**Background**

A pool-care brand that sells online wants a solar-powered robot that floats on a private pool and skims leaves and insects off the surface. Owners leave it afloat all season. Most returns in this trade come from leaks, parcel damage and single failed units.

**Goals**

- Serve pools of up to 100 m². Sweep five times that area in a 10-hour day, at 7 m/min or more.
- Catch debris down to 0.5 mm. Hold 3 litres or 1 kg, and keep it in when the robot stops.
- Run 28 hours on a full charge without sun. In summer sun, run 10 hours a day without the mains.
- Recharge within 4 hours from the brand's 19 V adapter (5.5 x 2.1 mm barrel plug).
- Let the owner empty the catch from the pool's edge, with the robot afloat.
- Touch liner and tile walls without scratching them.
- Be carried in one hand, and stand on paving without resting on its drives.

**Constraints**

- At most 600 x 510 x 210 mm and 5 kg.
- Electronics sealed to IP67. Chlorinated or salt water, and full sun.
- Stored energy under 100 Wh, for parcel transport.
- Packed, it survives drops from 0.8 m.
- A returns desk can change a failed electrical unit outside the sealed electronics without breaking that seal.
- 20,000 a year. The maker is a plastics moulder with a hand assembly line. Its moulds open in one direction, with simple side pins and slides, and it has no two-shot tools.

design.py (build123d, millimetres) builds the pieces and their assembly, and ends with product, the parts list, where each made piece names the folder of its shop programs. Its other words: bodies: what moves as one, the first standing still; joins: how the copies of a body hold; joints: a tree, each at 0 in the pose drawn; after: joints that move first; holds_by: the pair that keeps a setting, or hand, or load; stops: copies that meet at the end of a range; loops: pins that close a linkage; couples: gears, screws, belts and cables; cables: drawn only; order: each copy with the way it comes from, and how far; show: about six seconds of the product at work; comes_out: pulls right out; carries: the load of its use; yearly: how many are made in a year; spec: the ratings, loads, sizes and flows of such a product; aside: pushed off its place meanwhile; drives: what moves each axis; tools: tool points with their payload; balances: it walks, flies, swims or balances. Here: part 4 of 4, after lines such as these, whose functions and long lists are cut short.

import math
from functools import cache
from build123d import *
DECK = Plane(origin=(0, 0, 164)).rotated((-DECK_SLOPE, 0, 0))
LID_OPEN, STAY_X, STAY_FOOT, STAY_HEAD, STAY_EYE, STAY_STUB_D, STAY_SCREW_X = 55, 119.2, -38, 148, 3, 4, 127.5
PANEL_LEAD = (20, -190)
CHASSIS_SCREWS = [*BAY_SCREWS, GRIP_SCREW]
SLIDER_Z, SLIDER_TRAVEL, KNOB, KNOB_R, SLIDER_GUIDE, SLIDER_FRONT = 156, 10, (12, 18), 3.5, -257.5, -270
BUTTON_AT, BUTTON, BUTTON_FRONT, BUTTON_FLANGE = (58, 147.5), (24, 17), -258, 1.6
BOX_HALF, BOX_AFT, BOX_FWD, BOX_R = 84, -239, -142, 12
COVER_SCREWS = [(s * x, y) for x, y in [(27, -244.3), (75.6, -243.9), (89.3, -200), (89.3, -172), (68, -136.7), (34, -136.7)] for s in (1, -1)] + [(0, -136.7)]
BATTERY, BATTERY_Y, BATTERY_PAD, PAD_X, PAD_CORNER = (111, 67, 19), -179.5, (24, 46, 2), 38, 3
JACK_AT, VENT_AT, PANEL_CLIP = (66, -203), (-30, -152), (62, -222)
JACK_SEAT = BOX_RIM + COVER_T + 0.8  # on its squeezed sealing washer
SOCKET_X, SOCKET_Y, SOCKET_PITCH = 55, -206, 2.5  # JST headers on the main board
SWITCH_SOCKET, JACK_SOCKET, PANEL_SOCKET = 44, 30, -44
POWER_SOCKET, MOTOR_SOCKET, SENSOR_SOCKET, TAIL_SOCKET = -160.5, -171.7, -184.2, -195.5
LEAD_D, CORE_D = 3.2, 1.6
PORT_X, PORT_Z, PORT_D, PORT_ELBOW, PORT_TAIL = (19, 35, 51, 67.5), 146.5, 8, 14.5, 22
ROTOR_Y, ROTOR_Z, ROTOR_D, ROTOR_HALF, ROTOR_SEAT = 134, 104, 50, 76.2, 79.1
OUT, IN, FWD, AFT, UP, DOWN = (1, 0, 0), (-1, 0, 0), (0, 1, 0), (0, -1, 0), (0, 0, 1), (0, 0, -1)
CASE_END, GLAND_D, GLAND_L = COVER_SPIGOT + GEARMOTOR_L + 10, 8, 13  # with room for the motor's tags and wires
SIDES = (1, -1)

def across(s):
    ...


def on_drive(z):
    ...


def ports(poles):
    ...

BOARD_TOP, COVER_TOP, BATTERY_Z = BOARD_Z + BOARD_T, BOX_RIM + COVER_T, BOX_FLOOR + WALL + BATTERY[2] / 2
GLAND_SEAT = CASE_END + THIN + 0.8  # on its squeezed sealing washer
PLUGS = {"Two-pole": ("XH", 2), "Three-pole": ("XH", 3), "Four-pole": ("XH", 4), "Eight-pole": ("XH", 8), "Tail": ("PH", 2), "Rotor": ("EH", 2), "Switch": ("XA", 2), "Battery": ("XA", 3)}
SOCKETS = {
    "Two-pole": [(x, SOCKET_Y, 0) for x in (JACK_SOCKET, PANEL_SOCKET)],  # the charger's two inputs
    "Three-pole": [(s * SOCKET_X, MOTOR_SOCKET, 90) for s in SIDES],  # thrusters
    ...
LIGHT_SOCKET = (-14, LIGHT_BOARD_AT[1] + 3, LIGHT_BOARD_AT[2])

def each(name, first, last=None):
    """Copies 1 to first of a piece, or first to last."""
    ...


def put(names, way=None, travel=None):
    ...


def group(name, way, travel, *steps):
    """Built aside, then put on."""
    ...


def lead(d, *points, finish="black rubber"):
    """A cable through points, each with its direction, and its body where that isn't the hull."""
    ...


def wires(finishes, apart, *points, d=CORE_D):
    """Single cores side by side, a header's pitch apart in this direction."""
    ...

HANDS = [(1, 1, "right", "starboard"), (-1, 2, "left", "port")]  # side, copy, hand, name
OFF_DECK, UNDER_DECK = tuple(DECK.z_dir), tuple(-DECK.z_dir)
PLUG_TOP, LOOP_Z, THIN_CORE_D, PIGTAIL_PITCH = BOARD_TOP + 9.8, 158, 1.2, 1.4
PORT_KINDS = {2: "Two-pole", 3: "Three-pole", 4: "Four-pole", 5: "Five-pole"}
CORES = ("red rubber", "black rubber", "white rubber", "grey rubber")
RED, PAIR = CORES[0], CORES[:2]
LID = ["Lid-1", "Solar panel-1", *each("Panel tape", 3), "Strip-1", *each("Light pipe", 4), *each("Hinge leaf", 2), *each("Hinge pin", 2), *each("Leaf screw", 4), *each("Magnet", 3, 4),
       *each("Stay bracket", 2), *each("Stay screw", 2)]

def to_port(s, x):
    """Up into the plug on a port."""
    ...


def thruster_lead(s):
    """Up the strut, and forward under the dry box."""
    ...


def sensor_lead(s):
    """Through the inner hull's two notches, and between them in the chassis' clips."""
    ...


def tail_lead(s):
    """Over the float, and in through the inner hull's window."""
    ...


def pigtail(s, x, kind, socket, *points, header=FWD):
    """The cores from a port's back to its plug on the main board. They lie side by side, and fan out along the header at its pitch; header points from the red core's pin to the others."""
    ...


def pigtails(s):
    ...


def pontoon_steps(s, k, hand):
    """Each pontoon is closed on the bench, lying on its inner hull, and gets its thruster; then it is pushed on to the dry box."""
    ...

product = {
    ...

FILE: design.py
    # Rails: VBAT, 11.1 V from the pack through a 3 A fuse. One charger feeds it, from the panel (18 V, 9 W; 0.6 A) or from a 19 V adapter at the jack (1.8 A):
    # it ends the charge at 12.6 V, and stops while the thermistor on the cells, the pack's third wire, reads under 0 or over 45 deg C.
    # VM, 11.1 V 2.5 A peak, is VBAT behind the red power switch, which so cuts every drive; 3.3 V 0.25 A is regulated from it.
    # Thrusters: a sensorless three-phase driver each, 1 A peak, by three-core leads up the struts. Rotor motor: an H-bridge that limits it to 0.2 A, two cores.
    # Sensors: 3.3 V, trigger and echo, four cores each. Tail lights: a low-side switch, two cores each. Light board: four LEDs and two Hall switches, eight wires.
    # Red is plus and black the return; a sensor's trigger is white and its echo grey. A port's cores take its contacts in the order red, black, white, grey.
    # The five-pole ports are B-coded and take no other plug. The panel uses contacts 1 and 2, the rotor motor 3 and 4, so a swap of these two closes no circuit.
    # Each unit outside the dry box has all its cores in one jacket, and plugs into a sealed port, so the box stays shut when it is changed
    "cables": [
        *[cable for s in SIDES for cable in (thruster_lead(s), sensor_lead(s), tail_lead(s), *pigtails(s))],
        # The rotor motor's lead runs under the float, up its rebate and aft over it
        lead(LEAD_D, (on_drive(CASE_END - 4).position, IN), (on_drive(GLAND_SEAT + GLAND_L).position, IN), ((-202, ROTOR_Y - 10.5, 73), AFT), ((-188, 104, 71), (1, -0.3, 0)), ((-115, 98, 71), OUT),
             ((-103, 97, 84), UP), ((-103, 95, 103), UP), ((-103, 80, 117), AFT), ((-104.5, -119, 117), AFT), ((-94, -130, 116), OUT), ((-64, -128, 112), OUT), to_port(-1, PORT_X[2])),
        *pigtail(-1, PORT_X[2], "Rotor", (-SOCKET_X, POWER_SOCKET), ((-45, -156, 147), OUT), ((-39, -159, 152), UP), ((-48, POWER_SOCKET, 157), IN)),
        *pigtail(1, PORT_X[2], "Two-pole", (PANEL_SOCKET, SOCKET_Y), ((44, -158, 146), (-1, -0.4, 0)), ((0, -180, 149), (-1, -0.6, 0.1)), ((PANEL_SOCKET + 3, SOCKET_Y + 6, 155), (-0.7, -1, 0)), header=IN),
        *wires(CORES[:3], FWD, ((BATTERY[0] / 2, POWER_SOCKET, BATTERY_Z), OUT), ((66, POWER_SOCKET, BATTERY_Z), OUT), ((74, POWER_SOCKET, BATTERY_Z + 8), UP),
               ((74, POWER_SOCKET, PLUG_TOP), UP), ((64.5, POWER_SOCKET, LOOP_Z), IN), ((SOCKET_X, POWER_SOCKET, PLUG_TOP), DOWN)),
        *wires((RED, RED), OUT, ((BUTTON_AT[0], BOX_AFT + 19, BUTTON_AT[1]), FWD), ((BUTTON_AT[0] - 4, -214, 154), (-0.6, 0.5, 1)), ((SWITCH_SOCKET + 3, SOCKET_Y - 4, LOOP_Z), (-0.7, 1, 0)), ((SWITCH_SOCKET, SOCKET_Y, PLUG_TOP), DOWN)),
        *wires(PAIR, IN, ((*JACK_AT, JACK_SEAT - 13), DOWN), ((JACK_AT[0] - 7, -201, 143), IN), ((46, -199, 151), (-0.6, 0, 1)), ((JACK_SOCKET + 6, -201, LOOP_Z), (-1, -0.8, 0)), ((JACK_SOCKET, SOCKET_Y, PLUG_TOP), DOWN)),
        # The panel's lead lies in a loose loop on the box cover, which the lid draws out as it opens; from its clip it runs down beside the box
        lead(LEAD_D, (DECK.from_local_coords((PANEL_LEAD[0] - 10, PANEL_LEAD[1], -9.1)), IN, "lid"), (DECK.from_local_coords((-4, PANEL_LEAD[1], -10)), IN, "lid"),
             ((-24, -178, COVER_TOP + 2), (-1, 0.8, 0)), ((-48, -172, COVER_TOP + 2), IN), ((-66, -190, COVER_TOP + 2), AFT), ((-46, -208, COVER_TOP + 2), OUT), ((20, -212, COVER_TOP + 2), (1, -0.2, 0)),
             ((PANEL_CLIP[0] - 8, PANEL_CLIP[1], COVER_TOP + 1.7), OUT), ((PANEL_CLIP[0] + 8, PANEL_CLIP[1], COVER_TOP + 1.7), OUT), ((85, -224, COVER_TOP + 6), OUT), ((95, -224, 160), DOWN),
             ((93, -224, 148), (-0.3, 0, -1)), ((90, -210, 134), FWD), ((90, -150, 127), (0, 1, -0.2)), ((77, -134, 116), (-1, 0.2, -0.4)), ((64, -130, 112), IN), to_port(1, PORT_X[2])),
        *wires((*PAIR, *["grey rubber"] * 6), IN, ((*LIGHT_SOCKET[:2], LIGHT_SOCKET[2] - 9.8), DOWN), ((-12, -220, 139.5), FWD), ((-8, -215.5, 146), UP), ((-3, -211, 156), FWD), ((0, SOCKET_Y, PLUG_TOP), DOWN), d=THIN_CORE_D),
    ],
    "order": [
        put("Dry box-1"), put("Switch seal-1", FWD, 8), put("Power switch-1", FWD, 14), put("Switch nut-1", AFT, 12), put("Desiccant-1", UP, 40),
        put("Battery-1", UP, 55), put(each("Battery pad", 2), UP, 40), put("Battery tray-1", UP, 40),
        put(each("Port seal", 2 * len(PORT_X)), AFT, 8), put([name for poles, word in PORT_KINDS.items() for name in each(f"{word} port", len(ports(poles)))], AFT, 16), put(each("Port nut", 2 * len(PORT_X)), FWD, 15),
        {"group": "main board", "steps": [put("Main board-1"), put([name for kind in PLUGS for name in each(f"{kind} header", len(SOCKETS[kind]))], UP, 10)]},
        {"put": ["@main board"], "path": [[0, -4.5, 0], [0, 0, 40]]},
        *group("light board", UP, 30, put("Light board-1"), put("Eight-pole header-2", DOWN, 10), put("Eight-pole plug-2", DOWN, 12)),
        put(each("Tray screw", 4), UP, 45), put(each("Board screw", 2), UP, 40), put([name for kind in PLUGS for name in each(f"{kind} plug", len(SOCKETS[kind]))], UP, 25),
        put("Gasket-1", UP, 30),
        *group("cover", UP, 40, put("Box cover-1"), put("Jack seal-1", UP, 10), put("Jack-1", UP, 20), put("Jack nut-1", DOWN, 15), put(["Jack cap-1", "Vent-1"], UP, 10)),
        put(each("Cover screw", len(COVER_SCREWS)), UP, 25),
        *[step for s, k, hand, _ in HANDS for step in pontoon_steps(s, k, hand)],
        *group("chassis", OFF_DECK, 60, put("Chassis-1"), put(each("Magnet", 2), OFF_DECK, 10), put(each("Sensor", 2), UNDER_DECK, 25), put(each("Sensor screw", 4), UNDER_DECK, 20)),
        put(each("Chassis screw", 2 * len(CHASSIS_SCREWS)), OFF_DECK, 20),
        *group("lid", OFF_DECK, 60, put("Lid-1"), put(each("Panel tape", 3), OFF_DECK, 25), put("Solar panel-1", OFF_DECK, 25), put("Strip-1", OFF_DECK, 15),
               put([*each("Light pipe", 4), *each("Magnet", 3, 4), *each("Hinge leaf", 2)], UNDER_DECK, 20), put(each("Leaf screw", 4), UNDER_DECK, 20),
               *[step for s, k, _, side in HANDS for step in group(f"{side} stay", UNDER_DECK, 20, put([f"Stay sleeve-{k}", f"Stay rod-{k}"]), put(f"Stay bracket-{k}", across(s), 12))],
               put(each("Stay screw", 2), UNDER_DECK, 20)),
        *[{"put": [f"Hinge pin-{k}"], "path": [[-14 * s, 0, 0], [0, -30, 0]]} for s, k, _, _ in HANDS],
        *[{"put": [f"Stay pin-{k}"], "path": [[-45 * s, 0, 0], [0, 0, -170]]} for s, k, _, _ in HANDS],
        put([name for poles, word in PORT_KINDS.items() for name in each(f"{word} lead plug", len(ports(poles)))], FWD, 12), put("Button-1", AFT, 35),
        *group("stern panel", AFT, 55, put("Stern panel-1"), *group("slider", FWD, 45, put("Slider-1"), put("Slider magnet-1", FWD, 8), put("Slider pad-1", FWD, 8))),
        put(each("Stern screw", 2), DOWN, 30),
        {"group": "basket", "steps": [
            put("Basket-1"), put("Floor mesh-1", UP, 146), put("Side mesh-1", IN, 20), put("Side mesh-2", OUT, 20), put("Aft mesh-1", FWD, 20),
            put("Bush-5", IN, 10), put("Bush-6", OUT, 10), put("Rotor-1", FWD, 50), put("Rotor axle-1", OUT, 35), put("Rotor axle-2", IN, 35), put("Rotor gear-1", IN, 12), put(each("E-clip", 3), UP, 12),
            *group("flap", AFT, 25, put("Flap-1"), put("Flap float-1", AFT, 10)), put("Flap pin-1", OUT, 25), put("Flap pin-2", IN, 25), put("Handle-1", OFF_DECK, 20)]},
        # The basket goes in last, with the lid open
        {**put("@basket", UP, 160), "aside": {name: [0, 0, 170] for name in LID}},
    ],
    "show": [
        {"move": {"mode slider": SLIDER_TRAVEL}, "seconds": 0.5},
        {"move": {"starboard propeller": 1800, "port propeller": -1800, "rotor drive": 720, "flap": 45}, "seconds": 2.5, "steady": True},
        {"move": {"starboard propeller": 2520, "port propeller": -1080, "rotor drive": 1080, "starboard bow roller": 360, "starboard side roller": 360, "flap": 0}, "seconds": 1.2, "steady": True},
        {"move": {"lid": LID_OPEN}, "seconds": 1},
        {"move": {"basket": 160}, "seconds": 1},
    ],
    "carries": [{"on": ["Basket-1"], "newtons": 10}],
    "spec": {"size": [458, 550, 190], "grams": 4500, "volts": 11.1, "watts": 1.95, "ip": 67, "run_hours": 28},
}
